**Background**

Our planetary robotics laboratory tests how rovers drive on loose sand, slopes and rocks. We need a four-wheeled planetary rover prototype that carries changing experiments around the indoor test bed. Cameras on the walls track it, and our own staff will operate and maintain it.

**Goals**

- Carry 45 kg of payload on a flat deck of at least 650 x 900 mm, with the payload's centre of mass up to 300 mm from the deck's centre.
- Drive at 5 cm/s, follow arcs down to 1.25 m radius (measured at the middle of the rover) and turn on the spot.
- Climb a 20° slope of loose sand head-on with full payload, and hold there when motor power is cut.
- With any one wheel 200 mm higher than the other three, keep all four wheels loaded and let the deck roll no more than 10°.
- Pass over a 170 mm high stone anywhere in a 300 mm wide strip midway between the wheels.
- Run for 3 hours at an average of 150 W from its own 24 V supply, and also from an outside one.
- Have a stop control that cuts the motors but leaves the computer running.

**Constraints**

- Two rovers a year.
- With the wheels straight, no more than 1,400 mm long and 1,050 mm wide, to pass our doors and fit our lift.
- No more than 100 kg without payload.
- The wheels must suit a world without air: no rubber or air-filled tyres.
- Dry, abrasive dust everywhere; room temperature.
- The crane must be able to lift the laden rover by only two of its lifting points, in case a sling slips.
- The deck takes a stack of four PC/104 cards and 25 mm tracking balls on M4 studs.
- This is a premium product: reliable tests matter more than the price.

---

**What the ground asks of it**

I start with the weight. I budget 75 kg for the empty rover, but such budgets grow, so I size the structure for 85 kg plus 45 kg of payload, 130 kg in all. With the payload 300 mm off centre toward a corner, the worst wheel carries about 430 N on the level. On the 20° climb, with the centre of mass about 0.45 m up, it carries about 520 N. For the hard parts I take one whole end of the rover standing on one wheel: 130 x 9.81 / 2 = 638 N.

The slope pulls back with 130 x 9.81 x sin 20° = 436 N. I add 180 N for sinking into sand, about 14% of the weight. Shared by four wheels of 196 mm radius, that is 30 N m each, or 40 N m if one wheel spins free.

**Keeping four wheels down and the deck nearly level**

A wheel raised by 200 mm on a 780 mm track tilts its axle by asin(200/780) = 14.9°. The simple layout has one fixed and one rocking axle, but the body then follows the fixed axle, and 14.9° breaks the 10° limit. Rocker arms along the sides, with a differential, would average the tilt, but they would run through the space beside the body that I want for batteries and for the steered wheels.

So both axles rock about one lengthwise shaft line, 280 mm above the ground, and mitre gears amidships make them turn in opposite directions against the body. The body takes the mean angle, 7.4°. Each axle may rock 15°, then its tube lands on a rubber-faced block.

An off-centre payload loads these gears: 441 N x 0.3 m = 132 N m, half on each shaft. Two idlers share each shaft's 66 N m, so one mesh carries 33 N m, or 1.7 kN at a mean radius of about 20 mm. Stock hardened gears of module 2.5 with 20 teeth do that, with about 160 MPa at the tooth root against over 300. Two keys hold each gear on its shaft. The gear case turns 5° each way in slots, so the fitter can level the body wherever the keyways end up.

The wheels' pull bends the shafts most. At 45 N m a wheel, an axle pulls 459 N at the ground, 280 mm below the shaft: 129 N m, or 510 N on each of two bushes 252 mm apart. At the shoulder, 164 mm from the inner bush, that makes 84 N m. The weight on the axle, up to about 800 N at 48 mm from the outer bush, can add 25 N m, so the 18 mm of steel sees about 190 MPa, and about 270 MPa when both wheels pull at their 70 N m peak. I use quenched and tempered 42CrMo4 and a 1.2 mm fillet there. It yields at about 750 MPa. The keyway 5 mm further out and the gears' twist aren't in these sums yet; fatigue must be worked out with both.

The deck's height follows from the rocking. At 15° the outer edge of the tread rises to 280 + 112 cos 15° + 435 sin 15° = 501 mm. The deck frame's underside lies at 514 mm and its top at 526 mm.

**A metal wheel that gives**

A rigid metal wheel would be simpler, but it would pass every knock to the hub gears and the payload. I choose 32 half-round strips of 0.8 mm spring stainless between drum and tread, with 16 tread plates that each have one edge turned up as a cleat. A thin band links the plates, so neighbouring strips share the load. I estimate 63 N/mm, still to be measured: about 7 mm of sag at the worst corner on the level. After 10.2 mm a rigid disc takes over, at about 640 N. As half a ring, a strip then sees about 1,100 MPa, above the 965 MPa yield strength of full-hard 301; it must get thinner or harder, and its fatigue life be worked out.

**Driving from inside the hub**

A shaft through the axle would need a joint that bends by 50° at each wheel. I put the motor in the hub instead: 50 W, an 18:1 planetary head and a 100:1 strain-wave set whose outer ring turns, which makes it 101:1. The wheel then turns at 2.5 rpm with the motor at 2.5 x 1,818 = 4,545 rpm. The head's 1.1 N m gives 111 N m before losses. I rate the wheel at 45 N m and 70 N m peak, against the 30 to 40 needed. The brake holds 1.8 N m at the head's shaft; the slope asks 436 x 0.196 / 4 / 101 = 0.21 N m.

Two thin 70 x 90 mm ball bearings, 27 mm apart, carry the wheel. A side push of 0.6 x 638 N at the ground gives 75 N m, or 2.8 kN on each bearing, and the upright load adds under 1 kN. They bear over 10 kN.

**Steering beside the axle**

The kingpin stands inside the wheel, 30 mm from the tread's middle, to keep steering torque low. A steering motor on top of it is the obvious choice, but above the angle sensor only about 34 mm remain to the drum. I use a push rod beside the axle tube, on a 72 mm arm.

A standing wheel with 520 N on it needs about 0.7 x 520 x 0.045 = 16 N m to twist. A wheel pulling at its peak against a rock adds 357 N x 0.03 m = 11 N m. That makes 27 N m against a rating of 30. At full lock the lever shrinks to 54 mm, so 30 N m asks 560 N of the rod. The 20 W gearmotor gives 0.55 N m on a Tr8x1.5 screw, which at 39% efficiency is about 900 N. The screw locks itself, so steering needs no brake. A double-row angular contact bearing takes the thrust.

**Body, deck and lifting**

The body is a folded 2 mm aluminium channel, 375 mm wide, with four 15 mm bulkheads where the axle brackets bolt on. The deck is a 2 mm sheet on 10 mm bars. When two eyes lift the laden rover, each end bar bends over its outer screw: 640 N x 193 mm over a 57 x 10 mm net section is 130 MPa. I widen the bar to 64 mm there and make it of 7075.

At two rovers a year no tooling pays. Sheet parts are laser cut and folded, brackets and knuckles milled, hubs and tubes turned. The axle tubes are welded to machined flanges. I buy motors, gears, bearings, seals, switches, latches and batteries.

**Leads, power and dust**

Three leads serve each corner. Their 12 mm plugs pass every hole on the way, so a lead can be changed without cutting it. The drive's lead runs inside the axle tube, loops over and goes down through the hollow upper kingpin, where steering only twists it. Lip seals guard the hubs and kingpins, O-rings and V-rings the axle pivots, and a wiper each push rod.

Each side carries a 24 V, 13 Ah pack, which alone would last about 2 hours. An ideal diode for each pack lets both feed the rail together, through one 30 A fuse, so nobody has to change over during a run. A rotary switch picks the packs or the outside supply, never both. The stop button opens a contactor in the motor supply. The brakes then close and the computer stays on.

**Putting it together and getting back in**

The body gets its bulkheads first. Gear case, shafts and axles hang under it, with the leads drawn through before each steering head is bolted on. Electronics tray, panel, batteries, wheels and deck follow. A wheel comes off with six M6 screws while its hub drive stays shut. A battery box lifts off two pins once its plug is out and four latches are open.

**Check against the brief**

- Payload and deck: load met; 45 kg on one cross bar, 132 mm past its outer screw, makes 150 MPa against 240 for 6061-T6. The deck has 750 x 1,020 mm, part of which the lifting eyes, cards and marker posts take up. The antenna, a cable gland, a post and a low tracking ball stand inside the 650 x 900 mm asked for and must move, unless the laboratory agrees; that is open.
- Speed: met straight ahead on firm ground, with nothing to spare; 2.5 rpm gives 5 cm/s, and slip in loose sand takes some of it. On the 1.25 m arc the outer wheels hold the rover to about 3.8 cm/s. In sand it therefore falls short: the planetary heads need a lower ratio, set by the slip measured there, at the price of wheel torque. The model doesn't have that ratio yet, so this need stays open.
- Arc: met; 30° of lock at the inner wheels gives 430/tan 30° + 360 = 1,105 mm.
- Turn on the spot: met; it needs 50.1° and the lock is 50°, so the wheels scrub very slightly.
- Slope: torque and holding met; grip in loose sand to be tested.
- Raised wheel: met; 7.4° of roll, and about 130 N left on the lightest wheel.
- Stone: met; the tubes clear 199 mm at the strip's edge, about 190 mm with the wheels sagging.
- Running time: met by calculation; both packs together hold 624 Wh against 450 Wh. The computer may restart when the switch moves between packs and outside supply.
- Outside supply and stop: met; the controllers' current limits still need a test with a blocked motor.
- Size: met; within 1,270 x 950 mm.
- Mass: 75 kg budgeted, nearer 85 kg when I add up the pieces; under 100 kg, to be weighed.
- Tyres: met; the wheels are all metal.
- Lifting by two points: worked out only for a pull square to the deck; to be proof-loaded. On two eyes of one side or end the rover tips until it hangs almost on edge, and pulls them sideways. Eyes, bars and screws must be worked out for that before release. A payload 300 mm off centre moves the centre of mass by 104 mm and can put 1,275 x 465/722 = 821 N on one eye. The end bar then sees 130 x 821/640 = 167 MPa, a third of the yield strength of 7075. Before the first lift I proof-load each eye with 1,030 N, a quarter more. Each rover comes with a spreader frame that holds the slings upright: its four hooks lie 722 x 981 mm apart, like the eyes, and any two of them must bear the laden rover. Nobody lifts without it. It isn't in the model yet.
- Dust: to be tested.
- Tracking balls: met. PC/104 stack: not met, because I place the standoffs on a plain rectangle and the standard's holes lie slightly out of square. Their places must be taken from the standard's drawing; the model doesn't have them yet, and that holds up its release. The heights are right: the standard's 15.24 mm spacers part the cards and also stand under the lowest one, whose bus pins can reach further down than the 6 mm that the deck's standoffs alone would leave.
- Cost: not costed.

Two more weak spots remain. With an axle hard on its stop and its wheel at full lock, the tread passes the lifting eyes' shanks by only a few millimetres. And if a steering screw runs dry, its torque at full lock falls to an estimated 37 N m, under the 40 N m peak I want; the steering gearmotor needs a tenth more torque.

design.py (build123d, millimetres) builds the pieces and their assembly, and ends with product, the parts list, where each made piece names the folder of its shop programs. Its other words: bodies: what moves as one, the first standing still; joins: how the copies of a body hold; joints: a tree, each at 0 in the pose drawn; stops: copies that meet at the end of a range; loops: pins that close a linkage; couples: gears, screws, belts and cables; rolls: how it runs on the floor; cables: drawn only; order: each copy with the way it comes from, and how far; show: about six seconds of the product at work; along: threaded on before the wire is fixed; carries: the load of its use; yearly: how many are made in a year; spec: the ratings, loads, sizes and flows of such a product; drives: what moves each axis; tools: tool points with their payload; unit: two parts of one bought reducer or screw; tolerances: datums, sizes and fits that matter, by piece. Part 1 of 4:

FILE: design.py
"""Lunar rover breadboard: four driven and steered spring wheels on two rocking axles, which mitre gears couple so that the body stays level."""

import math
from collections import defaultdict

from build123d import *


# Chassis. x runs across, y lengthwise with the switch panel at -y.
TRACK, WHEELBASE, AXLE_Z = 780, 860, 196
PIVOT_Z, ROLL = 280, 15
SCRUB = 30  # from the kingpin to the middle of the tread
KING_X = TRACK / 2 - SCRUB
STEER = (-30, 50)
PITCH = {3: 0.5, 4: 0.7, 5: 0.8, 6: 1, 8: 1.25, 10: 1.5}
CLEAR = {3: 3.4, 4: 4.5, 5: 5.5, 6: 6.6, 8: 9, 10: 11}
LEAD_IN = 0.5
SLIP, RUN, PRESS, SNUG = 0.04, 0.08, 0.05, 0.02  # off the shaft for a pilot and a plain bearing; tight for a bush and for a bearing's ring
CLOSE = 0.01  # off the shaft for the three pilots that centre the strain wave gear

# Body
BODY_W, BODY_L, BODY_H, BODY_Z = 375, 1000, 178, 336
SKIN, SKIN_R = 2, 3
BULK_T, BULK_WINDOW = 15, (325, 130)
BULK_Y = (-490.5, -238.5, 238.5, 490.5)
SIDE_SCREW_Z = (20, 90, 160)
PANEL_SCREWS = [(x, z) for x in (-100, 0, 100) for z in (14, 161)] + [(x, z) for x in (-173, 173) for z in (37, 137)]
BUFFER_X, BUFFER_W, BUFFER_PAD, BUFFER_SCREW, BUFFER_BAR_H = 155, 25, 2, 7, 24
LEADS = {"drive": (7, 36), "angle": (3, 64), "steering": (5, 92)}  # diameter, and x of its socket in the floor
FLOOR_SOCKET_Y, FLOOR_SOCKET, CORNER_PLUG = 296, (14, 8), (12, 34)  # the socket's length inside and outside; the plug's diameter and length
IN_GROMMET = {"drive": -2, "angle": 4.5}  # two leads share a grommet
CLIP_Y, CLIP_Z, CLIP_OUT = (305, 420), 446, 14

# Switch panel: across, and up from the body's underside
CAM_SWITCHES, SOCKETS = [(-91, 104), (-26, 104)], [(-71, 47), (-22, 47)]
STOP_AT, TOGGLE_AT, READY_AT, POWER_AT = (138, 127), (138, 86), (138, 45), (-2, 144)
COLUMNS = (37, 87)
METERS, METER_FACE = [(x, 131) for x in COLUMNS], (32, 24)
LEDS = [(x, z) for x in COLUMNS for z in (108, 67)]
BUTTONS, CHARGERS = [(x, 90) for x in COLUMNS], [(x, 46) for x in COLUMNS]
END_SOCKET_AT = (-130, 59)

# Deck
DECK_W, DECK_L, DECK_T, BAR_T, BAR_W, RAIL_W = 750, 1020, 2, 10, 30, 20
BAR_Z = BODY_Z + BODY_H
DECK_Z = BAR_Z + BAR_T + DECK_T
RAIL_X, EYE_X = 360, 361
DECK_SCREW_X, BAR_SCREW_X, RAIL_SCREW_Y = (-168, -50, 50, 168), (-310, 310), (-430, -180, 0, 160, 430)
END_BAR_ROOT = (64, 44)  # width and length of its widest part, at the outer deck screw
MARKER_D, STALK_D, STALK_SHORT, STALK_LONG, STUD_L = 25, 8, 53, 85, 9
LOW_MARKERS = [(0, BULK_Y[0]), (-214, BULK_Y[1]), (-RAIL_X, 80), (-RAIL_X, 205)]
SHORT_STALKS = [(-RAIL_X, -300), (-RAIL_X, 364)]
LONG_STALKS = [(RAIL_X, -320), (95, 0), (RAIL_X, -40)]  # the last carries no ball
STALKS = SHORT_STALKS + LONG_STALKS
ANTENNA_AT, ANTENNA_H = (150, -290), 86
PAYLOAD_TRAY, PAYLOAD_TRAY_AT, PAYLOAD_SCREWS = (420, 410, 35), (-130, 112), (300, 300)
STACK_AT, STACK_HOLES, STACK_PITCH = (-52, -375), (80, 86), 16.84  # PC/104 cards, on spacers of 15.24
IMU_AT, IMU_HOLES = (-146, -382), (50, 70)
DECK_GLAND_AT, INLINE_PLUG_Z = (303, -400), 28
FEED_GLANDS = [(-280, 456), (DECK_GLAND_AT[1], 500)]  # in the right wall

# Battery boxes
BOX_L, BOX_H, BOX_D, BOX_T, BOX_Z = 284, 246, 92, 1.5, 384
LATCH_Z, EAR_W, EAR_OUT = (372, 444), 24, 14
EAR_SHOULDER, EAR_TONGUE = 11.5, (12, 19)  # the loop lies on the shoulder, further off the wall than its pivot, and so draws the box to the wall
LATCH_RIVET_Y = (174, 198)
HANGER_AT, HANGER_D, HANGER_NECK, HANGER_L, HANGER_DROP = (115, 486), 15, 8, 8, 6
PACK, PAD_W, STRAP_W, STRAP_STUD = (170, 190, 70), 120, 60, 100
BOX_SOCKET_X, WALL_GLAND_AT = 72, (-214, 467)
BOX_SCREW_Y, BOX_SCREW_X = 115, 45

# Electronics tray
TRAY, TRAY_POSTS, POST_H, TRAY_WINDOW = (330, 446), (310, 280), 12, (84, 56)
BOARD, BOARD_HOLES, BOARD_AT, BOARD_T = (110, 80), (100, 70), (85, 176), 1.6
PLUGS = {"power": (-30, 29), "bus in": (18, 31), "bus out": (35, 31), "drive": (-29, -28), "steering": (8, -28), "angle": (35, -30)}
UNITS = {  # place, size, distance between the two screws
    "Computer": ((-85, -35), (110, 150, 42), 120),
    "Radio": ((-85, 92), (60, 70, 22), 50),
    "Contactor": ((35, -92), (70, 66, 56), 50),
    "Fuse holder": ((104, -92), (50, 70, 28), 50),
    "Ideal diodes": ((-25, 84), (40, 70, 24), 50),
    "Converter 12 V": ((30, 0), (56, 76, 20), 60),
    "Converter 5 V": ((112, 0), (56, 76, 20), 60),
    "Terminal strip": ((70, 90), (130, 40, 26), 24),
}

# Axles. Places along a tube are measured on its axis from the centre plane.
SLOPE, TUBE_Z = 8, 259
HOUSING_END, TUBE_STEP, TUBE_END = 59, 202, 339
TUBE_D, SLEEVE_D, TUBE_BORE, TUBE_SOCKET = 78, 82, 72, 3
FLANGE, FLANGE_T, FLANGE_PCD, SPIGOT_D, SPIGOT_H, DUCT_D = 86, 10, 100, 70, 2, 64
HOUSING_W, HOUSING_BAND, HOUSING_BLEND, HOUSING_TOP, HOUSING_BOTTOM, HOUSING_FLAT = 80, 20, 6, 298, 212.5, 35
DUCT_AT, DUCT_HOLE = (25, 266), 16  # a plug passes
TOOLING_AT, TOOLING_D = (34, TUBE_Z), 4
WIRE_HOLE_AT, WIRE_HOLE = 305, 14  # the tube's hole is of the duct's size; this one is the actuator's and the angle sensor's
BRACKET_T, BRACKET_TOP, FOOT_W, FOOT_D, FOOT_T, FOOT_SCREW_X = 15, 88, 130, 26, 10, 54
FOOT_SCREW_Y = 18.5
OUTER_TIP, INNER_TIP, POCKET_RIM, POCKET_DEPTH = 14, 21, 4, 8
OUTER_Y, INNER_Y = BULK_Y[3] - FOOT_SCREW_Y, BULK_Y[2] - FOOT_SCREW_Y
SHAFT_D, SEAT_D, JOURNAL_D, IDLER_BORE = 22, 18, 15, 16
SHOULDER_R, SHOULDER_EDGE = 1.2, 0.2  # fillet and broken edge of the shoulder that the axle housing lies against
SHAFT_START, BUSH_FLANGE, BUSH_WALL, PIVOT_BUSH_L, SPINE_BUSH_L, THRUST_D, THRUST_T, END_PLAY = 17, 2, 2, 12, 18, 25, 2, 0.3
PIVOT_SEAL, FLANGE_SEAL = (JOURNAL_D, 2.5), (24, 2.62)  # O-rings behind the pivot bush and round its flange
V_RING = (21, 1, 6)  # bore, bend of the lip and fitted width
AXLE_KEY, GEAR_KEY, KEYWAY = (6, 70, 3.5), (6, 28, 3.5), 2.8  # DIN 6885: width, length, depth in the shaft; depth in the hub
MITRE_MODULE, MITRE_TEETH, MITRE_FACE, MITRE_FRONT, MITRE_BACK, MITRE_HUB, BACKLASH = 2.5, 20, 15, 18, 48, 40, 0.1  # stock gears
CASE, CASE_ROOM, CASE_FLOOR, CASE_SCREWS, NIPPLE_Y = (120, 120, 64), 100, 3, (108, 108), 32
SPINE_D, SPINE_BORE, SPINE_FLANGE, SPINE_FLANGE_T, SPINE_PCD = 32, 25, 58, 10, 46
# The case turns 5 degrees each way in the slots of the spine tubes: with the teeth's steps of 18, that sets the body level wherever the keyways lie
LEVEL_PILOT, LEVEL_FLANGE, LEVEL_FLANGE_T, LEVEL_PCD, LEVEL_ANGLES, LEVEL_SLOT, LEVEL_WASHER = 56, 84, 6, 70, (60, 120, 240, 300), 6, 1.6

# Steering, about the point where kingpin and wheel axis cross
FORK_T, FORK_IN, FORK_OUT, LUG_R, WINDOW_W = 12, 45, 59, 25, 56
KING_BEARING, KING_D, KING_COLLAR, KING_DEPTH, KING_BORE = (20, 32, 7), 20, 24, 20, 13  # bearing 6804; the drive's plug passes the bore
KING_SEAL, SENSOR_H, LOOP_R = (KING_COLLAR, 32, 4), 9, 21
KING_STUB = 20.01  # the middle of k6
CAP_T, CAP_BORE, CAP_SCREW_Y, SHIM_T, KING_COVER_T = 2.5, 28, 20.5, 0.2, 1
NECK_R, NECK_H, BOSS_R, BOSS_H, KNUCKLE_FACE, KNUCKLE_W = 24.5, 26, 17, 44, 28, 60
MOTOR_ROOM = ((44, 2), (36, -10), (28, -18))  # diameter, and where each step of the bore ends
WIRE_CHANNEL = (47, 14)  # over and under the motor, for the cores of motor, brake and encoder
ARM_R, ARM_ANGLE, ARM_H, ARM_BOSS = 72, 94, 20, 8
ARM_PIN = (ARM_R * math.cos(math.radians(ARM_ANGLE)), ARM_R * math.sin(math.radians(ARM_ANGLE)))
PIN_D, PIN_L, PIN_SUNK, PIN_THREAD = 8, 11, 5, 11  # ISO 7379 8 x 16, with its shoulder sunk in a seat
EYE_D, EYE_W, EYE_BORE, EYE_REACH, EYE_SHANK, EYE_RELIEF = 18, 10, 10, 12, 15, 3
ACTUATOR_Z = AXLE_Z + ARM_H + PIN_L / 2
ANCHOR_PIN, ANCHOR_W, ANCHOR_T, ANCHOR_FOOT, ANCHOR_LEG, ANCHOR_SCREW = (13, 86), 46, 12, 17, 13, (16, -6.5)  # its screws lie level with the rods

# Steering actuator, along its axis from the rear pin
BARREL_D, BARREL_THREAD, BARREL_BORE, THREAD_L, RELIEF = 44, 40, 39, 8, 2
CAN_FLOOR, CAN_SCREW_Z, BLOCK, BAND, NOSE = 17, 81, (70, 104), (88, 96), (221, 229, 234, 238)
THRUST_BEARING, BLOCK_BORE, STEER_PCD, RETAINER_T = (8, 22, 11), 18, 28, 2  # double-row angular contact bearing 30/8, good for 3 kN of thrust either way
COUPLING, COUPLING_D, SET_SCREW_Z, CROSS_PIN_Z, LEAD_HOLE_Z = (73, 93), 15, 78, 88, 26
LEAD, LEAD_D, LEAD_END, NUT_D, NUT_L, NUT_SOCKET = 1.5, 8, 220, 20, 18, 7
ROD_D, ROD_BORE, ROD_L, GUIDE_D, GUIDE_L, WIPER = 14, 8.5, 176, 18, 12, (14, 20, 3.5)

# Hub drive, along the wheel axis outward from the middle of the tread
HUB_BEARING, BEARING_Z, SEAL = (70, 90, 10), (8, 35), (75, 90, 7)  # bearings 6814
SPINDLE, SPINDLE_BORE, SPINDLE_PILOT, SPINDLE_PCD = (KNUCKLE_FACE - SCRUB, 45), 44, 50, 60
HUB_D, HUB_START, HUB_FLANGE, HUB_FLANGE_D, HUB_END, HUB_SHOULDER = 104, -1, (52, 60), 140, 67, 85
RING_THREAD, RING_BORE, RING_L, O_RING, O_RING_Z = 96, 89.5, 9, (101.5, 1.5), 63.5
GEARHEAD_Z, GEARHEAD_PCD, GEARHEAD_PILOT, GEARHEAD_THREAD, GEARHEAD_SHAFT = 43, 36, 28, 10, (10, 25)
SPINDLE_NOSE, SHAFT_HOLE, CLAMP_T = 48, 14, 3
SPLINE_D, SPLINE_BORE, SPLINE_T, SPLINE_PCD = 85, 64, 7, 75  # strain wave set of size 25 with a short cup: its circular spline
FLEX_Z, FLEX_L, FLEX_BOSS, FLEX_PCD, FLEX_PILOT, FLEX_BOSS_T = 55, 17, 40, 30, 20, 3  # and its flexspline, with the catalogue's boss, bolt circle and bore
CAP_D, CAP_FLANGE_T, CAP_WALL, CAP_END, CAP_DISH, CAP_MOUTH = 112, 4, 6, 84, 88, 66  # the wave generator passes the mouth
COVER_T, COVER_BOSS, COVER_SPIGOT, COVER_SEAL, COVER_SCREWS = 3, 30, 4.5, (63.5, 1.5), 12

# Wheel
DRUM_D, DRUM_BORE, DRUM_LAND, DRUM_W, DRUM_RECESS, CONE_END = 215, 210, 201, 104, (22, 44), 66
DISC_D, DISC_T, DISC_PCD, WHEEL_PCD = 160, 4, 151, 128
RIB_D, RIB_T, STOP_R, STOP_T, STOP_PCD = 244, 6, 174, 3, 234
TREADS, TREAD_W, TREAD_R, TREAD_T, TREAD_L, CLEAT_H = 16, 90, 185, 1.2, 73, 7.6
TREAD_HOLE, HOLE_X, RIVET_AT, RIVET_D = 18, 15, (40, 7), 2.5
BAND_T, BAND_HOLE, BAND_BEND = 0.8, 13, 10  # it shares the load among the strips
STRIP_W, STRIP_T, STRIP_R, STRIP_ENDS = 36, 0.8, (42, 32), (8, 30)
PHASE = {"front left": -6, "front right": 9, "rear left": -7, "rear right": 15}

BELOW, ABOVE = (Align.CENTER, Align.CENTER, Align.MAX), (Align.CENTER, Align.CENTER, Align.MIN)
SIDES = (-1, 1)


def corners(size):
    return [(i * size[0] / 2, j * size[1] / 2) for i in SIDES for j in SIDES]


def circle_of(d, count, start=0, z=0):
    return [Rot(0, 0, start + k * 360 / count) * Pos(d / 2, 0, z) for k in range(count)]


def facing(at, way):
    """A place whose z points the given way."""
    return Plane(origin=at, z_dir=way).location


def turned(*points):
    """Half section of a round piece: (diameter, z), or (diameter, z, chamfer)."""
    spots, outline = [Vector(p[0] / 2, p[1]) for p in points], []
    for k, (spot, point) in enumerate(zip(spots, points)):
        beside = spots[k - 1], spots[(k + 1) % len(spots)]
        outline += [spot + (other - spot).normalized() * point[2] for other in beside] if len(point) > 2 else [spot]
    return Plane.XZ * Face(Wire.make_polygon(outline))


def folded(plane, points, thickness, radius):
    """Section of bent sheet that lies left of a line through the points; radius is the inside one, or a list of them."""
    spots = [Vector(*p) for p in points]
    ways = [(b - a).normalized() for a, b in zip(spots, spots[1:])]
    lefts = [Vector(-w.Y, w.X) for w in (ways[0], *ways, ways[-1])]
    far = [p + (a + b) * (thickness / (1 + a.dot(b))) for p, a, b in zip(spots, lefts, lefts[1:])]
    face = Face(Wire.make_polygon(spots + far[::-1]))
    for k, r in enumerate(radius if isinstance(radius, tuple) else [radius] * (len(spots) - 2), 1):
        inner, outer = (far[k], spots[k]) if ways[k - 1].cross(ways[k]).Z > 0 else (spots[k], far[k])
        for spot, size in ((inner, r), (outer, r + thickness)):
            face = face.fillet_2d(size, [face.vertices().sort_by_distance(spot)[0]])
    return plane * face


def drill(places, d, depth):
    """Holes down from each place."""
    with Locations(*places):
        Cylinder(d / 2, depth, align=BELOW, mode=Mode.SUBTRACT)


def seat(places, d, depth, lead_in=LEAD_IN):
    """Bores that fit, with a lead-in."""
    drill(places, d, depth)
    with Locations(*places):
        Cone(d / 2, d / 2 + lead_in, lead_in, align=BELOW, mode=Mode.SUBTRACT)


def tap(places, d, depth):
    """Blind threads, with the core hole two pitches deeper."""
    drill(places, d, depth)
    drill(places, d - PITCH[d], depth + 2 * PITCH[d])


def pan(width, length, height, t):
    """A sheet on z = 0 with four walls folded up, open at the corners."""
    with BuildPart() as p:
        for plane, across, along in ((Plane.XZ, width, length), (Plane.YZ, length, width)):
            line = [(-across / 2, height), (-across / 2, 0), (across / 2, 0), (across / 2, height)]
            extrude(folded(plane, line, t, t), along / 2 - 2 * t, both=True)
            with BuildSketch(plane), Locations(*[(s * (across - t) / 2, (height + 3 * t) / 2) for s in SIDES]):
                Rectangle(t, height - 3 * t)
            extrude(amount=along / 2 - t - 0.2, both=True)
    return p.part


def make_ring(bore, outside, length, edge=0):
    with BuildPart() as p:
        broken = (edge,) * bool(edge)
        revolve(turned((bore, 0), (outside, 0, *broken), (outside, length, *broken), (bore, length)), Axis.Z)
    return p.part


# Body

WALL_X = BODY_W / 2
SIDE_SCREWS = [facing((s * WALL_X, y, z), (s, 0, 0)) for s in SIDES for y in BULK_Y for z in SIDE_SCREW_Z]
LATCH_RIVETS = [(s, e * y, z) for s in SIDES for e in SIDES for z in LATCH_Z for y in LATCH_RIVET_Y]
BAR_SCREWS = [facing((s * WALL_X, e * WHEELBASE / 2, SKIN + BUFFER_BAR_H / 2), (s, 0, 0)) for s in SIDES for e in SIDES]
HANGERS = [facing((s * WALL_X, e * HANGER_AT[0], HANGER_AT[1] - BODY_Z), (s, 0, 0)) for s in SIDES for e in SIDES]
on_wall = lambda s, y, z: facing((s * WALL_X, y, z - BODY_Z), (s, 0, 0))
BATTERY_GLANDS, WALL_GLANDS, CLIPS = [on_wall(s, *WALL_GLAND_AT) for s in SIDES], [on_wall(1, *at) for at in FEED_GLANDS], [on_wall(1, y, CLIP_Z) for y in CLIP_Y]
BUFFERS = corners((2 * BUFFER_X, WHEELBASE))
BUFFER_SCREWS = [(x + s * BUFFER_SCREW, y) for x, y in BUFFERS for s in SIDES]
FLOOR_SOCKETS = [at for _, x in LEADS.values() for at in corners((2 * x, 2 * FLOOR_SOCKET_Y))]
BUFFER_LEAN = ROLL - SLOPE  # of a tube at the end of its travel
TUBE_CROWN = TUBE_D / 2 - 0.1 - (PIVOT_Z - TUBE_Z) * math.cos(math.radians(SLOPE))  # from the pivot axis
BUFFER_H = BODY_Z - PIVOT_Z - (TUBE_CROWN + BUFFER_PAD) / math.cos(math.radians(BUFFER_LEAN)) - BUFFER_X * math.tan(math.radians(BUFFER_LEAN))
BUFFER_FACE = Pos(0, 0, -BUFFER_H) * Rot(0, -BUFFER_LEAN, 0)


def make_body_tub():
    top, root = BODY_H + BAR_T - 0.5, END_BAR_ROOT[0]
    notches = [(y, BAR_W) for y in (BULK_Y[1], 0, BULK_Y[2])] + [(e * (BULK_Y[3] + (BAR_W - root) / 2), root) for e in SIDES]
    with BuildPart() as p:
        extrude(folded(Plane.XZ, [(-WALL_X, top), (-WALL_X, 0), (WALL_X, 0), (WALL_X, top)], SKIN, SKIN_R), BODY_L / 2 - SKIN, both=True)
        for y, width in notches:
            with Locations((0, y, BODY_H - 0.5)):
                Box(BODY_W, width + 2, BAR_T, align=ABOVE, mode=Mode.SUBTRACT)
        for places, d in ((SIDE_SCREWS + CLIPS, CLEAR[4]), ([on_wall(*at) for at in LATCH_RIVETS], 3.1), (HANGERS + BAR_SCREWS, CLEAR[5]), (WALL_GLANDS, 12.2), (BATTERY_GLANDS, 16.2)):
            drill(places, d, SKIN)
        drill([(s * FOOT_SCREW_X, y, SKIN) for s in SIDES for y in BULK_Y], CLEAR[8], SKIN)
        for places, d in ((BUFFER_SCREWS, CLEAR[5]), (FLOOR_SOCKETS, 12.2), (corners(TRAY_POSTS), 7.1)):
            drill([(x, y, SKIN) for x, y in places], d, SKIN)
    return p.part


def make_bulkhead():
    width, height = BODY_W - 2 * SKIN, BODY_H - SKIN
    with BuildPart() as p:
        with BuildSketch(Plane.XY.offset(-BULK_T / 2)), Locations((0, height / 2)):
            RectangleRounded(width, height, SKIN_R + 1)
            RectangleRounded(*BULK_WINDOW, 14, mode=Mode.SUBTRACT)
        extrude(amount=BULK_T)
        drill([(x, z - SKIN, BULK_T / 2) for x, z in PANEL_SCREWS], 4, BULK_T)
        tap([facing((s * width / 2, z - SKIN, 0), (s, 0, 0)) for s in SIDES for z in SIDE_SCREW_Z], 4, 10)
        tap([facing((s * FOOT_SCREW_X, 0, 0), (0, -1, 0)) for s in SIDES], 8, 16)
        tap([facing((x, height, 0), (0, 1, 0)) for x in DECK_SCREW_X], 6, 15)
    return p.part


def make_buffer_bar():  # it leads the buffers' force into both walls
    width = BODY_W - 2 * SKIN
    with BuildPart() as p:
        with BuildSketch(Plane.XY.offset(-BULK_T / 2)), Locations((0, BUFFER_BAR_H / 2)):
            RectangleRounded(width, BUFFER_BAR_H, SKIN_R + 1)
        extrude(amount=BULK_T)
        tap([facing((s * width / 2, BUFFER_BAR_H / 2, 0), (s, 0, 0)) for s in SIDES], 5, 15.5)
        drill([facing((x, 0, 0), (0, -1, 0)) for x, y in BUFFER_SCREWS if y > 0], CLEAR[5], BUFFER_BAR_H)
    return p.part


def make_buffer_block():  # the hard stop: the tube lies flat on its thin pad at 15 degrees, and cannot pass 15.7
    with BuildPart() as p:
        Box(BUFFER_W, BUFFER_W, 2 * BUFFER_H, align=BELOW)
        split(bisect_by=Plane(BUFFER_FACE), keep=Keep.TOP)
        tap([Pos(s * BUFFER_SCREW, 0) for s in SIDES], 5, 10.5)
    return p.part


def end_plate():
    with BuildPart() as p:
        with BuildSketch() as plate:
            Rectangle(BODY_W, BODY_H, align=(Align.CENTER, Align.MIN))
            fillet(plate.vertices().group_by(Axis.Y)[0], SKIN + SKIN_R)
        extrude(amount=-SKIN)
        drill(PANEL_SCREWS, CLEAR[4], SKIN)
    return p.part


def make_switch_panel():
    with BuildPart() as p:
        add(end_plate())
        drill([*CAM_SWITCHES, *SOCKETS, *METERS, STOP_AT, READY_AT], 22.3, SKIN)  # IEC 60947-5-1 mounting holes
        drill([POWER_AT, *CHARGERS], 12.2, SKIN)
        drill([*LEDS, *BUTTONS, TOGGLE_AT], 8.2, SKIN)
    return p.part


def make_end_cover():
    with BuildPart() as p:
        add(end_plate())
        drill([END_SOCKET_AT], 12.2, SKIN)
    return p.part


BOARD_PLACES = [Pos(s * BOARD_AT[0], e * BOARD_AT[1]) * Rot(0, 0, 90 + 90 * e) for e in SIDES for s in SIDES]
BOARD_POSTS = [at * Pos(x, y) for at in BOARD_PLACES for x, y in corners(BOARD_HOLES)]
UNIT_SCREWS = [(x, y + s * apart / 2) for (x, y), _, apart in UNITS.values() for s in SIDES]


def make_electronics_tray():
    with BuildPart() as p:
        with BuildSketch():
            RectangleRounded(*TRAY, 8)
            for places, d in ((corners(TRAY_POSTS) + UNIT_SCREWS, CLEAR[4]), (BOARD_POSTS, 4.2)):
                with Locations(*places):
                    Circle(d / 2, mode=Mode.SUBTRACT)
            with Locations(*BOARD_PLACES, Pos(*UNITS["Computer"][0])):
                RectangleRounded(*TRAY_WINDOW, 8, mode=Mode.SUBTRACT)
        extrude(amount=SKIN)
    return p.part


def make_wheel_controller():
    with BuildPart() as p:
        with BuildSketch():
            RectangleRounded(*BOARD, 3)
            with Locations(*corners(BOARD_HOLES)):
                Circle(3.2 / 2, mode=Mode.SUBTRACT)
        extrude(amount=BOARD_T)
    return p.part


# Deck

EYES = corners((2 * EYE_X, 2 * BULK_Y[3]))
BULK_SCREWS = [(x, y) for x in DECK_SCREW_X for y in BULK_Y]
FRAME_SCREWS = [(x, y) for x in BAR_SCREW_X for y in (BULK_Y[1], 0, BULK_Y[2])] + [(s * RAIL_X, y) for s in SIDES for y in RAIL_SCREW_Y]
PAYLOAD_NUTS = [(PAYLOAD_TRAY_AT[0] + x, PAYLOAD_TRAY_AT[1] + y) for x, y in corners(PAYLOAD_SCREWS)]
STACK_POSTS = [(STACK_AT[0] + x, STACK_AT[1] + y) for x, y in corners(STACK_HOLES)]
IMU_POSTS = [(IMU_AT[0] + x, IMU_AT[1] + y) for x, y in corners(IMU_HOLES)]


def make_deck_plate():
    with BuildPart() as p:
        add(mirror(pan(DECK_W, DECK_L, BAR_T + DECK_T, DECK_T), Plane.XY, mode=Mode.PRIVATE))
        for places, d in ((BULK_SCREWS, CLEAR[6]), (FRAME_SCREWS + STALKS, CLEAR[5]), (EYES, CLEAR[10]), (LOW_MARKERS, CLEAR[4]), (PAYLOAD_NUTS, 6.4), (STACK_POSTS + IMU_POSTS, 4.2),
                          ([DECK_GLAND_AT], 12.2), ([ANTENNA_AT], 8.2)):
            drill(places, d, DECK_T)
    return p.part


def deck_bar(length, holes):
    """Flat bar along x, its top on z = 0; holes: diameters with their places."""
    with BuildPart() as p:
        Box(length, BAR_W, BAR_T, align=BELOW)
        for d, places in holes:
            drill([(x, 0) for x in places], d, BAR_T)
    return p.part


def markers_on(y, markers=LOW_MARKERS):
    return [x for x, at in markers if at == y]


def make_end_bar():
    (width, length), tip, edge, root = END_BAR_ROOT, RAIL_X + RAIL_W / 2, BAR_W / 2, DECK_SCREW_X[3]
    half = [(tip, -edge), (tip, edge), (tip - RAIL_W - 1, edge), (root + length / 2, width - edge), (root - length / 2, width - edge), (DECK_SCREW_X[2], edge)]
    with BuildPart() as p:
        with BuildSketch():
            Polygon(*half, *[(-x, y) for x, y in half[::-1]], align=None)
        extrude(amount=-BAR_T)
        for d, places in ((CLEAR[6], DECK_SCREW_X), (CLEAR[10], (-EYE_X, EYE_X)), (4, markers_on(BULK_Y[0]))):
            drill([(x, 0) for x in places], d, BAR_T)
    return p.part


def make_cross_bar():
    return deck_bar(2 * RAIL_X - RAIL_W - 1, [(CLEAR[6], DECK_SCREW_X), (5, BAR_SCREW_X), (4, markers_on(BULK_Y[1]))])


def make_centre_bar():
    return deck_bar(2 * RAIL_X - RAIL_W - 1, [(5, BAR_SCREW_X), (5, markers_on(0, STALKS))])


def make_edge_rail():
    with BuildPart() as p:
        Box(RAIL_W, 2 * BULK_Y[3] - BAR_W - 1, BAR_T, align=BELOW)
        drill([(0, y) for y in RAIL_SCREW_Y], 5, BAR_T)
        for markers, d in ((LOW_MARKERS, 4), (STALKS, 5)):
            drill([(0, y) for x, y in markers if abs(x) == RAIL_X], d, BAR_T)
    return p.part


def stalk(length):
    with BuildPart() as p:
        revolve(turned((0, -STUD_L), (5, -STUD_L, 0.5), (5, -1.5), (3.8, -1.5), (3.8, 0), (STALK_D, 0), (STALK_D, length, 0.3), (0, length)), Axis.Z)
        tap([Pos(0, 0, length)], 4, STUD_L + 1)
    return p.part


def make_short_stalk():
    return stalk(STALK_SHORT)


def make_long_stalk():
    return stalk(STALK_LONG)


def make_payload_tray():
    with BuildPart() as p:
        add(pan(*PAYLOAD_TRAY, BOX_T))
        drill([(x, y, BOX_T) for x, y in corners(PAYLOAD_SCREWS)], CLEAR[5], BOX_T)
        for x, y in BULK_SCREWS + FRAME_SCREWS:
            u, v = x - PAYLOAD_TRAY_AT[0], y - PAYLOAD_TRAY_AT[1]
            if abs(u) < PAYLOAD_TRAY[0] / 2 and abs(v) < PAYLOAD_TRAY[1] / 2:
                drill([(u, v, BOX_T)], 13, BOX_T)  # room for the heads of the deck screws
    return p.part


# Battery boxes: x lengthwise, y up, z out from the body's wall

BOX_INNER = BOX_H / 2 - BOX_T
BOX_SCREWS = [facing((s * BOX_SCREW_Y, e * BOX_H / 2, BOX_SCREW_X), (0, e, 0)) for s in SIDES for e in SIDES]
PACK_Y = PACK[1] / 2 + SKIN - BOX_INNER


def make_battery_cover():
    with BuildPart() as p:
        add(mirror(pan(BOX_L, BOX_H, BOX_D, BOX_T), Plane.XY.offset((BOX_D + SKIN) / 2), mode=Mode.PRIVATE))
        drill(BOX_SCREWS, CLEAR[4], BOX_T)
        drill([facing((-BOX_L / 2, 0, BOX_SOCKET_X), (-1, 0, 0))], 18.2, BOX_T)
    return p.part


def make_battery_tray():
    shelf, ear, width, (tongue, high) = PACK[2] + 6, BOX_L / 2 + EAR_OUT, BOX_L - 4 * BOX_T - 2, EAR_TONGUE
    with BuildPart() as p:
        extrude(folded(Plane.YZ, [(-BOX_INNER, shelf), (-BOX_INNER, 0), (BOX_INNER, 0), (BOX_INNER, shelf)], SKIN, SKIN), width / 2, both=True)
        for z in LATCH_Z:
            extrude(folded(Plane.XZ.offset(BOX_Z - z), [(-ear, high), (-ear, 0), (ear, 0), (ear, high)], SKIN, SKIN), EAR_W / 2, both=True)
            with Locations(*[(e * ear, z - BOX_Z + s * (EAR_W + tongue) / 2, EAR_SHOULDER) for e in SIDES for s in SIDES]):
                Box(4 * SKIN, EAR_W, high, align=ABOVE, mode=Mode.SUBTRACT)
        drill([at * Pos(0, 0, -BOX_T) for at in BOX_SCREWS], 5.4, SKIN)
        with BuildSketch(), Locations(*[(s * HANGER_AT[0], HANGER_AT[1] - BOX_Z - HANGER_DROP) for s in SIDES]):  # keyholes
            Circle(HANGER_D / 2 + 0.3)
            SlotOverall(HANGER_NECK + 2 * HANGER_DROP, HANGER_NECK + 0.4, rotation=90)
        extrude(amount=SKIN, mode=Mode.SUBTRACT)
        drill([(s * STRAP_STUD, PACK_Y, SKIN) for s in SIDES], 5, SKIN)
    return p.part


def make_battery_strap():
    foot, side, top = STRAP_STUD + 10, PACK[0] / 2 + 0.5, PACK[2]
    with BuildPart() as p:
        extrude(folded(Plane.XZ, [(-foot, 0), (-side, 0), (-side, top), (side, top), (side, 0), (foot, 0)], BOX_T, BOX_T), STRAP_W / 2, both=True)
        drill([(s * STRAP_STUD, 0, BOX_T) for s in SIDES], 6, BOX_T)
    return p.part


def make_hanger_pin():  # the box drops behind its head, whose cone leads it to the wall, and stays there with the latches open
    with BuildPart() as p:
        revolve(turned((5, 0), (HANGER_NECK, 0), (HANGER_NECK, SKIN + 0.3), (HANGER_D, HANGER_L - 1.5), (HANGER_D, HANGER_L, 1), (5, HANGER_L)), Axis.Z)
    return p.part


# Axle pivots: the origin lies on the pivot axis, which is y

SPINE_SCREWS, SPINE_DOWEL = [Rot(0, 0, s * 45) * Pos(SPINE_PCD / 2, 0) for s in SIDES], Pos(SPINE_PCD / 2, 0)
LEVEL_SCREWS = [Rot(0, 0, angle) * Pos(LEVEL_PCD / 2, 0) for angle in LEVEL_ANGLES]
SPINE_L = INNER_Y - CASE[1] / 2
SPINE_SPIGOT = (CASE[1] - CASE_ROOM) / 2
HOUSING_Y = WHEELBASE / 2 - HOUSING_W / 2
AXLE_KEY_Y, GEAR_KEY_Y = WHEELBASE / 2, (MITRE_FRONT + MITRE_BACK) / 2
SHAFT_STEP, SHAFT_END, SHAFT_TAP = MITRE_BACK + 1.5, OUTER_Y + BRACKET_T + THRUST_T + END_PLAY, 15
IDLER_END, IDLER_HEAD = CASE[0] / 2 + 0.3, (20, 3)
NIPPLE = facing((CASE[0] / 2, NIPPLE_Y, 0), (1, 0, 0))


def on_axis(y, way=1):
    """A place on the pivot axis: z runs along it, x points up."""
    return Plane(origin=(0, y, 0), x_dir=(0, 0, 1), z_dir=(0, way, 0)).location


def bracket(tip, bore, low):
    """A triangular hanger with a pocket on its +y face, under a foot for two M8."""
    drop = BODY_Z - PIVOT_Z
    reach = Vector(BRACKET_TOP / 2, drop - FOOT_T)
    lean = math.atan2(reach.X, reach.Y) - math.asin(tip / reach.length)
    touch = Vector(tip * math.cos(lean), -tip * math.sin(lean))
    flank = lambda z: touch.X + (z - touch.Y) * math.tan(lean) - POCKET_RIM / math.cos(lean)
    high = drop - FOOT_T - 2
    with BuildPart() as p:
        with BuildSketch(Plane.XZ):
            Polygon((touch.X, touch.Y), (reach.X, reach.Y), (-reach.X, reach.Y), (-touch.X, touch.Y), align=None)
            Circle(tip)
        extrude(amount=-BRACKET_T)
        with Locations((0, FOOT_D / 2, drop)):
            Box(FOOT_W, FOOT_D, FOOT_T, align=BELOW)
        fillet([e for e in p.edges().filter_by(Axis.Y) if abs(abs(e.center().X) - reach.X) < 0.01], 3.5)
        with BuildSketch(Plane.XZ.offset(-BRACKET_T)) as pocket:
            Polygon((flank(low), low), (flank(high), high), (-flank(high), high), (-flank(low), low), align=None)
            fillet(pocket.vertices(), 3.5)
        extrude(amount=POCKET_DEPTH, mode=Mode.SUBTRACT)
        seat([on_axis(0, -1), on_axis(BRACKET_T)], bore, BRACKET_T)
        drill([(s * FOOT_SCREW_X, FOOT_SCREW_Y, drop) for s in SIDES], CLEAR[8], FOOT_T)
    return p.part


def make_outer_bracket():
    return bracket(OUTER_TIP, JOURNAL_D + 2 * BUSH_WALL, OUTER_TIP + POCKET_RIM)


def make_inner_bracket():
    with BuildPart() as p:
        add(bracket(INNER_TIP, SPINE_D, SPINE_PCD / 2 + 6))
        drill([on_axis(BRACKET_T) * at for at in SPINE_SCREWS], CLEAR[6], BRACKET_T)
        drill([on_axis(BRACKET_T) * SPINE_DOWEL], 6, BRACKET_T)
    return p.part


def bush(bore, hole, length, flange):
    outside = hole + PRESS
    with BuildPart() as p:
        revolve(turned((bore, -BUSH_FLANGE, 0.5), (flange, -BUSH_FLANGE, 0.3), (flange, 0), (outside, 0), (outside, length, 0.5), (bore, length, 0.5)), Axis.Z)
    return p.part


def make_pivot_bush():
    return bush(JOURNAL_D, JOURNAL_D + 2 * BUSH_WALL, PIVOT_BUSH_L, FLANGE_SEAL[0])


def make_spine_bush():
    return bush(SHAFT_D, SPINE_BORE, SPINE_BUSH_L, 30)


def make_thrust_washer():
    return make_ring(IDLER_BORE + 0.3, THRUST_D, THRUST_T)


def make_shaft_cap():
    return make_ring(CLEAR[6], THRUST_D, CAP_T)


def make_pivot_shaft():  # two keys carry the gear: 100 MPa with the payload at the deck's edge
    main, hub, journal = SHAFT_D - RUN, SEAT_D - SLIP, JOURNAL_D - RUN
    seat_end = HOUSING_Y + HOUSING_W - 1
    with BuildPart() as p:
        revolve(turned((0, SHAFT_START), (hub, SHAFT_START, 0.5), (hub, SHAFT_STEP), (main, SHAFT_STEP, 0.5), (main, HOUSING_Y, SHOULDER_EDGE), (hub, HOUSING_Y),
                       (hub, seat_end, 0.5), (journal, seat_end), (journal, SHAFT_END, 0.5), (0, SHAFT_END)), Axis.Z)
        fillet(p.edges().filter_by(GeomType.CIRCLE).sort_by_distance((0, 0, HOUSING_Y))[0], SHOULDER_R)
        tap([Pos(0, 0, SHAFT_END)], 6, SHAFT_TAP)
        for (width, length, depth), at, s in ((AXLE_KEY, AXLE_KEY_Y, 1), *[(GEAR_KEY, GEAR_KEY_Y, s) for s in SIDES]):
            with BuildSketch(Plane.YZ.offset(s * (SEAT_D / 2 - depth))), Locations((0, at)):
                SlotOverall(length, width, rotation=90)
            extrude(amount=s * depth, mode=Mode.SUBTRACT)
    return p.part


def make_spine_tube():
    """It goes into the case with its shaft and gear on; the slots lie outside the far flange, where a straight driver reaches them."""
    pilot, spigot, near, far = LEVEL_PILOT - SLIP, SPINE_D - SLIP, LEVEL_FLANGE_T, SPINE_L - SPINE_FLANGE_T
    with BuildPart() as p:
        revolve(turned((SPINE_BORE, -SPINE_SPIGOT, 0.5), (pilot, -SPINE_SPIGOT, 0.5), (pilot, 0), (LEVEL_FLANGE, 0, 0.5), (LEVEL_FLANGE, near, 0.5), (SPINE_D, near),
                       (SPINE_D, far), (SPINE_FLANGE, far, 0.5), (SPINE_FLANGE, SPINE_L, 0.5), (spigot, SPINE_L),
                       (spigot, SPINE_L + BRACKET_T, 0.5), (SPINE_BORE, SPINE_L + BRACKET_T, 0.5)), Axis.Z)
        with BuildSketch(), Locations(*LEVEL_SCREWS):
            SlotCenterToCenter(LEVEL_SLOT, CLEAR[6], rotation=90)
        extrude(amount=near, mode=Mode.SUBTRACT)
        drill([at * Pos(0, 0, SPINE_L) for at in (*SPINE_SCREWS, SPINE_DOWEL)], 6, SPINE_FLANGE_T)
    return p.part


def make_gear_case():  # packed with grease; it hangs with its lid underneath, on flange sealant
    top = CASE[2] / 2
    with BuildPart() as p:
        with BuildSketch():
            RectangleRounded(*CASE[:2], 6)
        extrude(amount=top, both=True)
        with BuildSketch(Plane.XY.offset(top)):
            RectangleRounded(CASE_ROOM, CASE_ROOM, 11)
        extrude(amount=CASE_FLOOR - CASE[2], mode=Mode.SUBTRACT)
        for s in SIDES:
            end = on_axis(s * CASE[1] / 2, s)
            seat([end], LEVEL_PILOT, SPINE_SPIGOT)
            drill([end * at for at in LEVEL_SCREWS], 6, SPINE_SPIGOT)
        seat([facing((CASE[0] / 2, 0, 0), (1, 0, 0))], IDLER_BORE, CASE[0])
        drill([NIPPLE], 6, SPINE_SPIGOT)
        tap([(x, y, top) for x, y in corners(CASE_SCREWS)], 4, 9)
    return p.part


def make_case_lid():
    with BuildPart() as p:
        with BuildSketch():
            RectangleRounded(*CASE[:2], 6)
        extrude(amount=-SKIN)
        drill(corners(CASE_SCREWS), CLEAR[4], SKIN)
    return p.part


def make_idler_pin():
    run, tight, wall, (head, rise) = IDLER_BORE - SLIP, IDLER_BORE + PRESS, CASE[0] / 2, IDLER_HEAD
    with BuildPart() as p:
        revolve(turned((0, -IDLER_END), (run, -IDLER_END, 0.8), (run, CASE_ROOM / 2 + 0.5), (tight, CASE_ROOM / 2 + 1.5), (tight, wall), (head, wall), (head, wall + rise, 0.5), (0, wall + rise)), Axis.Z)
        tap([facing((0, 0, -IDLER_END), (0, 0, -1))], 6, SHAFT_TAP)
    return p.part


# Axles: the housing's origin lies on the pivot axis, its +y face looks toward the middle of the rover

def along_tube(s):
    """A place on the right tube's axis, seen from the pivot axis: z runs out along the tube, x points down."""
    return Pos(0, 0, TUBE_Z - PIVOT_Z) * Rot(0, 90 + SLOPE, 0) * Pos(0, 0, s)


def beside_tube(s, up):
    spot = (along_tube(s) * Pos(-up, 0, 0)).position
    return spot.X, spot.Z


FLANGE_HOLES = circle_of(FLANGE_PCD, 4, 45)
TUBE_L = TUBE_END - HOUSING_END - 2 * (FLANGE_T - TUBE_SOCKET)
TUBE_START = HOUSING_END + FLANGE_T - TUBE_SOCKET
TUBE_WIRE = Plane(origin=(-SLEEVE_D / 2, 0, WIRE_HOLE_AT - TUBE_START), x_dir=(0, 0, 1), z_dir=(-1, 0, 0)).location
ANCHOR_Z = ACTUATOR_Z + PIN_L / 2 - PIVOT_Z
ANCHOR_SCREWS = [facing((s * ANCHOR_SCREW[0], ANCHOR_T, ANCHOR_SCREW[1]), (0, 1, 0)) for s in SIDES]


def make_axle_housing():
    both = lambda half: [*half, *[(-x, z) for x, z in half[::-1]]]
    with BuildPart() as p:
        with BuildSketch(Plane.XZ):
            Polygon(*both([(HOUSING_FLAT - 13, HOUSING_BOTTOM - PIVOT_Z), beside_tube(HOUSING_END, -FLANGE / 2), beside_tube(HOUSING_END, FLANGE / 2), (HOUSING_FLAT, HOUSING_TOP - PIVOT_Z)]), align=None)
        extrude(amount=FLANGE / 2, both=True)
        for s in SIDES:
            with BuildSketch(Plane.XZ.offset(s * HOUSING_W / 2)):
                Polygon(*both([beside_tube(HOUSING_END - HOUSING_BAND, -FLANGE), beside_tube(HOUSING_END - HOUSING_BAND, FLANGE)]), align=None)
            extrude(amount=s * FLANGE, mode=Mode.SUBTRACT)
        for turn in (0, 180):
            end = Rot(0, 0, turn) * along_tube(HOUSING_END)
            with Locations(*[end * Pos(0, s * (HOUSING_W / 2 + HOUSING_BLEND), -HOUSING_BAND) * Rot(0, 90, 0) for s in SIDES]):
                Cylinder(HOUSING_BLEND, 2 * FLANGE, mode=Mode.SUBTRACT)
            drill([end], DUCT_D, HOUSING_END + 5)
            seat([end], SPIGOT_D, SPIGOT_H + 1)
            tap([end * at for at in FLANGE_HOLES], 8, 17)
        inner = lambda x, z: facing((x, HOUSING_W / 2, z), (0, 1, 0))
        seat([inner(0, 0)], SEAT_D, HOUSING_W, SHOULDER_R)
        with Locations((0, 0, SEAT_D / 2 + KEYWAY)):
            Box(AXLE_KEY[0], FLANGE, 6, align=BELOW, mode=Mode.SUBTRACT)
        drill([inner(s * DUCT_AT[0], DUCT_AT[1] - PIVOT_Z) for s in SIDES], DUCT_HOLE, HOUSING_W / 4)
        tap([inner(s * ANCHOR_SCREW[0], ANCHOR_Z + ANCHOR_SCREW[1]) for s in SIDES], 6, 11)
        drill([facing((s * TOOLING_AT[0], -HOUSING_W / 2, TOOLING_AT[1] - PIVOT_Z), (0, -1, 0)) for s in SIDES], TOOLING_D, TOOLING_D)
    return p.part


def make_tube_flange():
    with BuildPart() as p:
        with BuildSketch():
            RectangleRounded(FLANGE, FLANGE, 3)
        extrude(amount=FLANGE_T)
        revolve(turned((0, 0), (0, -SPIGOT_H), (SPIGOT_D - SLIP, -SPIGOT_H, 0.5), (SPIGOT_D - SLIP, 0)), Axis.Z)
        drill([(0, 0, FLANGE_T)], TUBE_D, TUBE_SOCKET)
        drill([(0, 0, FLANGE_T)], DUCT_D, FLANGE_T + SPIGOT_H)
        drill([at * Pos(0, 0, FLANGE_T) for at in FLANGE_HOLES], CLEAR[8], FLANGE_T)
        drill([facing((0, s * FLANGE / 2, (FLANGE_T - TUBE_SOCKET) / 2), (0, s, 0)) for s in SIDES], TOOLING_D, TOOLING_D)
    return p.part


def make_axle_tube():
    step, plug, groove = TUBE_STEP - TUBE_START, TUBE_D - 0.2, TUBE_L - TUBE_SOCKET - 3
    with BuildPart() as p:
        revolve(turned((TUBE_BORE, 0), (plug, 0, 0.5), (plug, step), (SLEEVE_D, step, 0.5), (SLEEVE_D, groove - 2), (plug, groove), (plug, TUBE_L, 0.5), (TUBE_BORE, TUBE_L)), Axis.Z)
        drill([TUBE_WIRE], DUCT_HOLE, 8)
    return p.part


def make_anchor_bracket():
    reach = ANCHOR_PIN[1] - HOUSING_W / 2
    with BuildPart() as p:
        with BuildSketch(Plane.YZ):
            Polygon((0, -ANCHOR_LEG), (ANCHOR_T, -ANCHOR_LEG), (ANCHOR_T, 0), (reach + 9, 0), (reach + 9, ANCHOR_FOOT), (0, ANCHOR_FOOT), align=None)
        extrude(amount=ANCHOR_W / 2, both=True)
        pins = [facing((s * ANCHOR_PIN[0], reach, 0), (0, 0, -1)) for s in SIDES]
        drill(pins, 6, ANCHOR_FOOT)
        drill(pins, PIN_D, PIN_SUNK)
        drill(ANCHOR_SCREWS, CLEAR[6], ANCHOR_T)
    return p.part


# Steering: x runs out along the wheel axis, z up the kingpin

FORK_BACK = Pos(-KING_X, 0, PIVOT_Z - AXLE_Z) * along_tube(TUBE_END)
UP_DOWN = (Location(), Rot(180, 0, 0))
AXLE = Rot(0, 90, 0)


def make_steering_fork():  # its lugs lie inside the wheel
    back = lambda z, out=0: FORK_BACK.position.X + (z - FORK_BACK.position.Z) * math.tan(math.radians(SLOPE)) + out / math.cos(math.radians(SLOPE))
    with BuildPart() as p:
        with BuildSketch(Plane.XY.offset(FORK_IN)), Locations((LUG_R, 0)):
            SlotOverall(4 * LUG_R, 2 * LUG_R, align=(Align.MAX, Align.CENTER))
        extrude(amount=FORK_OUT - FORK_IN)
        mirror(about=Plane.XY)
        split(bisect_by=Plane(FORK_BACK), keep=Keep.TOP)
        with BuildSketch(Plane.XZ):
            Polygon((back(-FORK_OUT), -FORK_OUT), (back(-FORK_OUT, FORK_T), -FORK_OUT), (back(FORK_OUT, FORK_T), FORK_OUT), (back(FORK_OUT), FORK_OUT), align=None)
        extrude(amount=FLANGE / 2, both=True)
        with BuildSketch(Plane.YZ):
            RectangleRounded(WINDOW_W, 2 * FORK_IN, 3)
        extrude(amount=-2 * LUG_R, mode=Mode.SUBTRACT)
        seat([FORK_BACK * Rot(180, 0, 0)], SPIGOT_D, SPIGOT_H + 0.3)
        drill([FORK_BACK * at * Rot(180, 0, 0) for at in FLANGE_HOLES], 8, FORK_T)
        seat([at * Pos(0, 0, FORK_OUT) for at in UP_DOWN], KING_BEARING[1] - SNUG, FORK_OUT)
        drill([(0, s * CAP_SCREW_Y, FORK_OUT) for s in SIDES], 4, 2 * FORK_OUT)
    return p.part

def make_knuckle():
    face, pin = KNUCKLE_FACE, Vector(*ARM_PIN)
    with BuildPart() as p:
        with BuildSketch() as neck:
            Polygon((0, -NECK_R), (17, -NECK_R), (24, -KNUCKLE_W / 2), (face, -KNUCKLE_W / 2), (face, KNUCKLE_W / 2), (24, KNUCKLE_W / 2), (17, NECK_R), (0, NECK_R), align=None)
            Circle(NECK_R)
            fillet(neck.vertices().filter_by(lambda v: abs(v.X - 17) < 0.01), 7)
        extrude(amount=NECK_H, both=True)
        with BuildSketch():
            Rectangle(face, 2 * BOSS_R, align=(Align.MIN, Align.CENTER))
            Circle(BOSS_R)
        extrude(amount=BOSS_H, both=True)
        with BuildSketch() as arm:  # the arm is cranked round the fork's cheek
            lower, upper = pin + Vector(-0.55, -0.835) * ARM_BOSS, pin + Vector(0.4, 0.917) * ARM_BOSS
            Polygon((0, 0), (face, 0), (face, 65), (upper.X, upper.Y), (lower.X, lower.Y), (15, 49), (15, NECK_R), (0, NECK_R), align=None)
            with Locations(pin):
                Circle(ARM_BOSS)
            fillet(arm.vertices().filter_by(lambda v: abs(v.X - 15) < 0.01), 5.5)
        extrude(amount=ARM_H, both=True)
        pins = [Pos(pin) * at * Pos(0, 0, ARM_H) for at in UP_DOWN]  # one on each face, so that it serves left and right
        tap(pins, 6, PIN_SUNK + PIN_THREAD + 2)
        drill(pins, PIN_D, PIN_SUNK)
        for d, end in MOTOR_ROOM:
            drill([Pos(face, 0, 0) * AXLE], d, face - end)
        with BuildSketch(Plane.YZ.offset(face)):
            SlotOverall(*WIRE_CHANNEL, rotation=90)
        extrude(amount=MOTOR_ROOM[-1][1] - face, mode=Mode.SUBTRACT)
        seat([Pos(face, 0, 0) * AXLE], SPINDLE_PILOT, 2.5)
        tap([Pos(face, 0, 0) * AXLE * at for at in circle_of(SPINDLE_PCD, 4, 45)], 5, 11.5)
        seat([at * Pos(0, 0, BOSS_H) for at in UP_DOWN], KING_D, BOSS_H)
    return p.part


def make_kingpin():  # the drive's lead rises through the upper one, so that steering only twists its loose cores
    foot, collar = BOSS_H - KING_DEPTH, FORK_OUT - KING_BEARING[2]
    with BuildPart() as p:
        revolve(turned((KING_BORE, foot, LEAD_IN), (KING_D + PRESS, foot, 0.8), (KING_D + PRESS, BOSS_H), (KING_COLLAR, BOSS_H, LEAD_IN), (KING_COLLAR, collar, 0.8), (KING_STUB, collar),
                       (KING_STUB, FORK_OUT, 0.5), (KING_BORE, FORK_OUT, LEAD_IN)), Axis.Z)
    return p.part


def lug_plate(bore, t):
    with BuildPart() as p:
        with BuildSketch():
            Circle(LUG_R + 1)
            Rectangle(36, 2 * LUG_R + 4, mode=Mode.INTERSECT)
        extrude(amount=t)
        if bore:
            drill([(0, 0, t)], bore, t)
        drill([(0, s * CAP_SCREW_Y, t) for s in SIDES], CLEAR[4], t)
    return p.part


def make_kingpin_cap():
    return lug_plate(CAP_BORE, CAP_T)


def make_kingpin_shim():  # under the lower cap; the fitter adds or leaves out one, so that the bearings are not pinched
    return lug_plate(KING_BEARING[1] + 0.4, SHIM_T)


def make_kingpin_cover():  # it shuts the lower bearing against the sand, as the angle sensor does the upper
    return lug_plate(0, KING_COVER_T)


# Steering actuator: z runs from the rear pin toward the wheel; its threads are M40x1, and take thread lock

NECK_D = BARREL_THREAD - 1.6
CAN_WIRE = facing((-BARREL_D / 2, 0, LEAD_HOLE_Z), (-1, 0, 0))
CAN_SCREWS = [facing((0, s * BARREL_D / 2, CAN_SCREW_Z), (0, s, 0)) for s in SIDES]
EYE_SEAT = facing((-EYE_W / 2, 0, 0), (1, 0, 0))
EYE_TIP = ((0, -EYE_D / 2), (EYE_D, -EYE_D / 2, 2.5), (EYE_D, EYE_REACH))


def cut_eye():
    """Two flats on a round stub, and the seat of its bush."""
    with Locations(*[(s * (EYE_W + EYE_D) / 2, 0, EYE_REACH) for s in SIDES]):
        Box(EYE_D, EYE_D, EYE_REACH + EYE_D / 2, align=BELOW, mode=Mode.SUBTRACT)
    drill([EYE_SEAT * Pos(0, 0, EYE_W)], EYE_BORE, EYE_W)


def make_motor_can():
    """It slips on straight, since the motor's lead passes through its wall, plug first."""
    deep = BLOCK[0] - 1
    with BuildPart() as p:
        revolve(turned(*EYE_TIP, (BARREL_D, EYE_REACH, 2), (BARREL_D, BAND[0], 0.3), (BARREL_THREAD, BAND[0], 0.3), (BARREL_THREAD, deep), (BARREL_BORE, deep), (BARREL_BORE, CAN_FLOOR), (0, CAN_FLOOR)), Axis.Z)
        cut_eye()
        drill([CAN_WIRE], WIRE_HOLE, 5)
        drill(CAN_SCREWS, CLEAR[4], 4)
    return p.part


def make_rod_eye():
    thread, end = EYE_REACH + EYE_RELIEF, EYE_REACH + EYE_SHANK
    with BuildPart() as p:
        revolve(turned(*EYE_TIP, (7.7, EYE_REACH), (7.7, thread), (10, thread), (10, end, 1), (0, end)), Axis.Z)
        cut_eye()
    return p.part


def make_bearing_block():  # all but its bright band lies inside can and barrel
    rear, front, recess = *BLOCK, THRUST_BEARING[1]
    with BuildPart() as p:
        revolve(turned((recess, rear, 0.4), (BARREL_THREAD - SLIP, rear, 0.8), (BARREL_THREAD - SLIP, BAND[0]), (BARREL_D, BAND[0], 0.3),
                       (BARREL_D, BAND[1], 0.3), (NECK_D, BAND[1]), (NECK_D, BAND[1] + RELIEF), (BARREL_THREAD, BAND[1] + RELIEF), (BARREL_THREAD, front, 0.8),
                       (recess, front, 0.4), (recess, front - THRUST_BEARING[2]), (BLOCK_BORE, front - THRUST_BEARING[2]), (BLOCK_BORE, rear + 2.5), (recess, rear + 2.5)), Axis.Z)
        drill(circle_of(STEER_PCD, 4, 45, front), CLEAR[3], front - rear)
        drill([facing((BARREL_THREAD / 2, 0, SET_SCREW_Z), (1, 0, 0))], 5, 14)
        drill(CAN_SCREWS, 4, 15)
    return p.part


def make_bearing_retainer():
    with BuildPart() as p:
        add(make_ring(BLOCK_BORE, 37, RETAINER_T))
        drill(circle_of(STEER_PCD, 4, 45, RETAINER_T), CLEAR[3], RETAINER_T)
    return p.part


def make_barrel():
    rear, front, deep = BAND[1], NOSE[1], THREAD_L + 2
    with BuildPart() as p:
        revolve(turned((BARREL_THREAD, rear), (BARREL_D, rear, 0.3), (BARREL_D, front, 0.3), (BARREL_THREAD, front), (BARREL_THREAD, front - deep),
                       (BARREL_BORE, front - deep), (BARREL_BORE, rear + deep), (BARREL_THREAD, rear + deep)), Axis.Z)
    return p.part


def make_nose_cap():
    rear, band, face, end = NOSE
    with BuildPart() as p:
        revolve(turned((GUIDE_D, rear, 0.4), (BARREL_THREAD, rear, 0.8), (BARREL_THREAD, band - RELIEF), (NECK_D, band - RELIEF), (NECK_D, band), (BARREL_D, band, 0.3), (BARREL_D, face, 1),
                       (26, face), (26, end, 0.5), (WIPER[1], end, 0.4), (WIPER[1], end - WIPER[2]),
                       (ROD_D + 1, end - WIPER[2]), (ROD_D + 1, rear + GUIDE_L), (GUIDE_D, rear + GUIDE_L)), Axis.Z)
    return p.part


def make_rod_guide():
    with BuildPart() as p:
        revolve(turned((ROD_D, 0, 0.4), (GUIDE_D + PRESS, 0, 0.4), (GUIDE_D + PRESS, GUIDE_L, 0.4), (ROD_D, GUIDE_L, 0.4)), Axis.Z)
    return p.part


def make_push_rod():
    rod, thread = ROD_D - RUN, NUT_SOCKET + 1
    with BuildPart() as p:
        revolve(turned((ROD_BORE, 0), (ROD_D, 0, 0.6), (ROD_D, thread), (rod, thread), (rod, ROD_L, 0.3), (10, ROD_L), (10, ROD_L - EYE_SHANK - 3), (ROD_BORE, ROD_L - EYE_SHANK - 3)), Axis.Z)
    return p.part


def make_coupling():
    rear, front = COUPLING
    with BuildPart() as p:
        revolve(turned((LEAD_D, rear, 0.3), (COUPLING_D, rear, 0.5), (COUPLING_D, front - 1, 0.3), (11.5, front - 1), (11.5, front), (LEAD_D, front, 0.3)), Axis.Z)
        drill([facing((COUPLING_D / 2, 0, SET_SCREW_Z), (1, 0, 0))], 4, COUPLING_D / 2)
        drill([facing((COUPLING_D / 2, 0, CROSS_PIN_Z), (1, 0, 0))], 3, COUPLING_D)
    return p.part


# Hub drive: z runs out along the wheel axis from the middle of the tread

FLEX_END = FLEX_Z + FLEX_L
SPLINE_Z, COVER_Z = FLEX_END - SPLINE_T, FLEX_END + CAP_WALL
CAP_SEAT = HUB_FLANGE[1] + CAP_FLANGE_T
RING_Z = BEARING_Z[1] + HUB_BEARING[2]
GEARHEAD_SCREW_Z, GENERATOR_SCREW_Z, COVER_SEAL_Z = FLEX_Z - 6, FLEX_END - 1.5, COVER_Z - 2
KEEPER_HOLES = circle_of(WHEEL_PCD, 2, 30)
FLEX_HOLES, SPLINE_HOLES, COVER_HOLES = circle_of(FLEX_PCD, 8, 22.5), circle_of(SPLINE_PCD, 6), circle_of(SPLINE_PCD, COVER_SCREWS, 180 / COVER_SCREWS)


def lift(z):
    return Pos(0, 0, z)
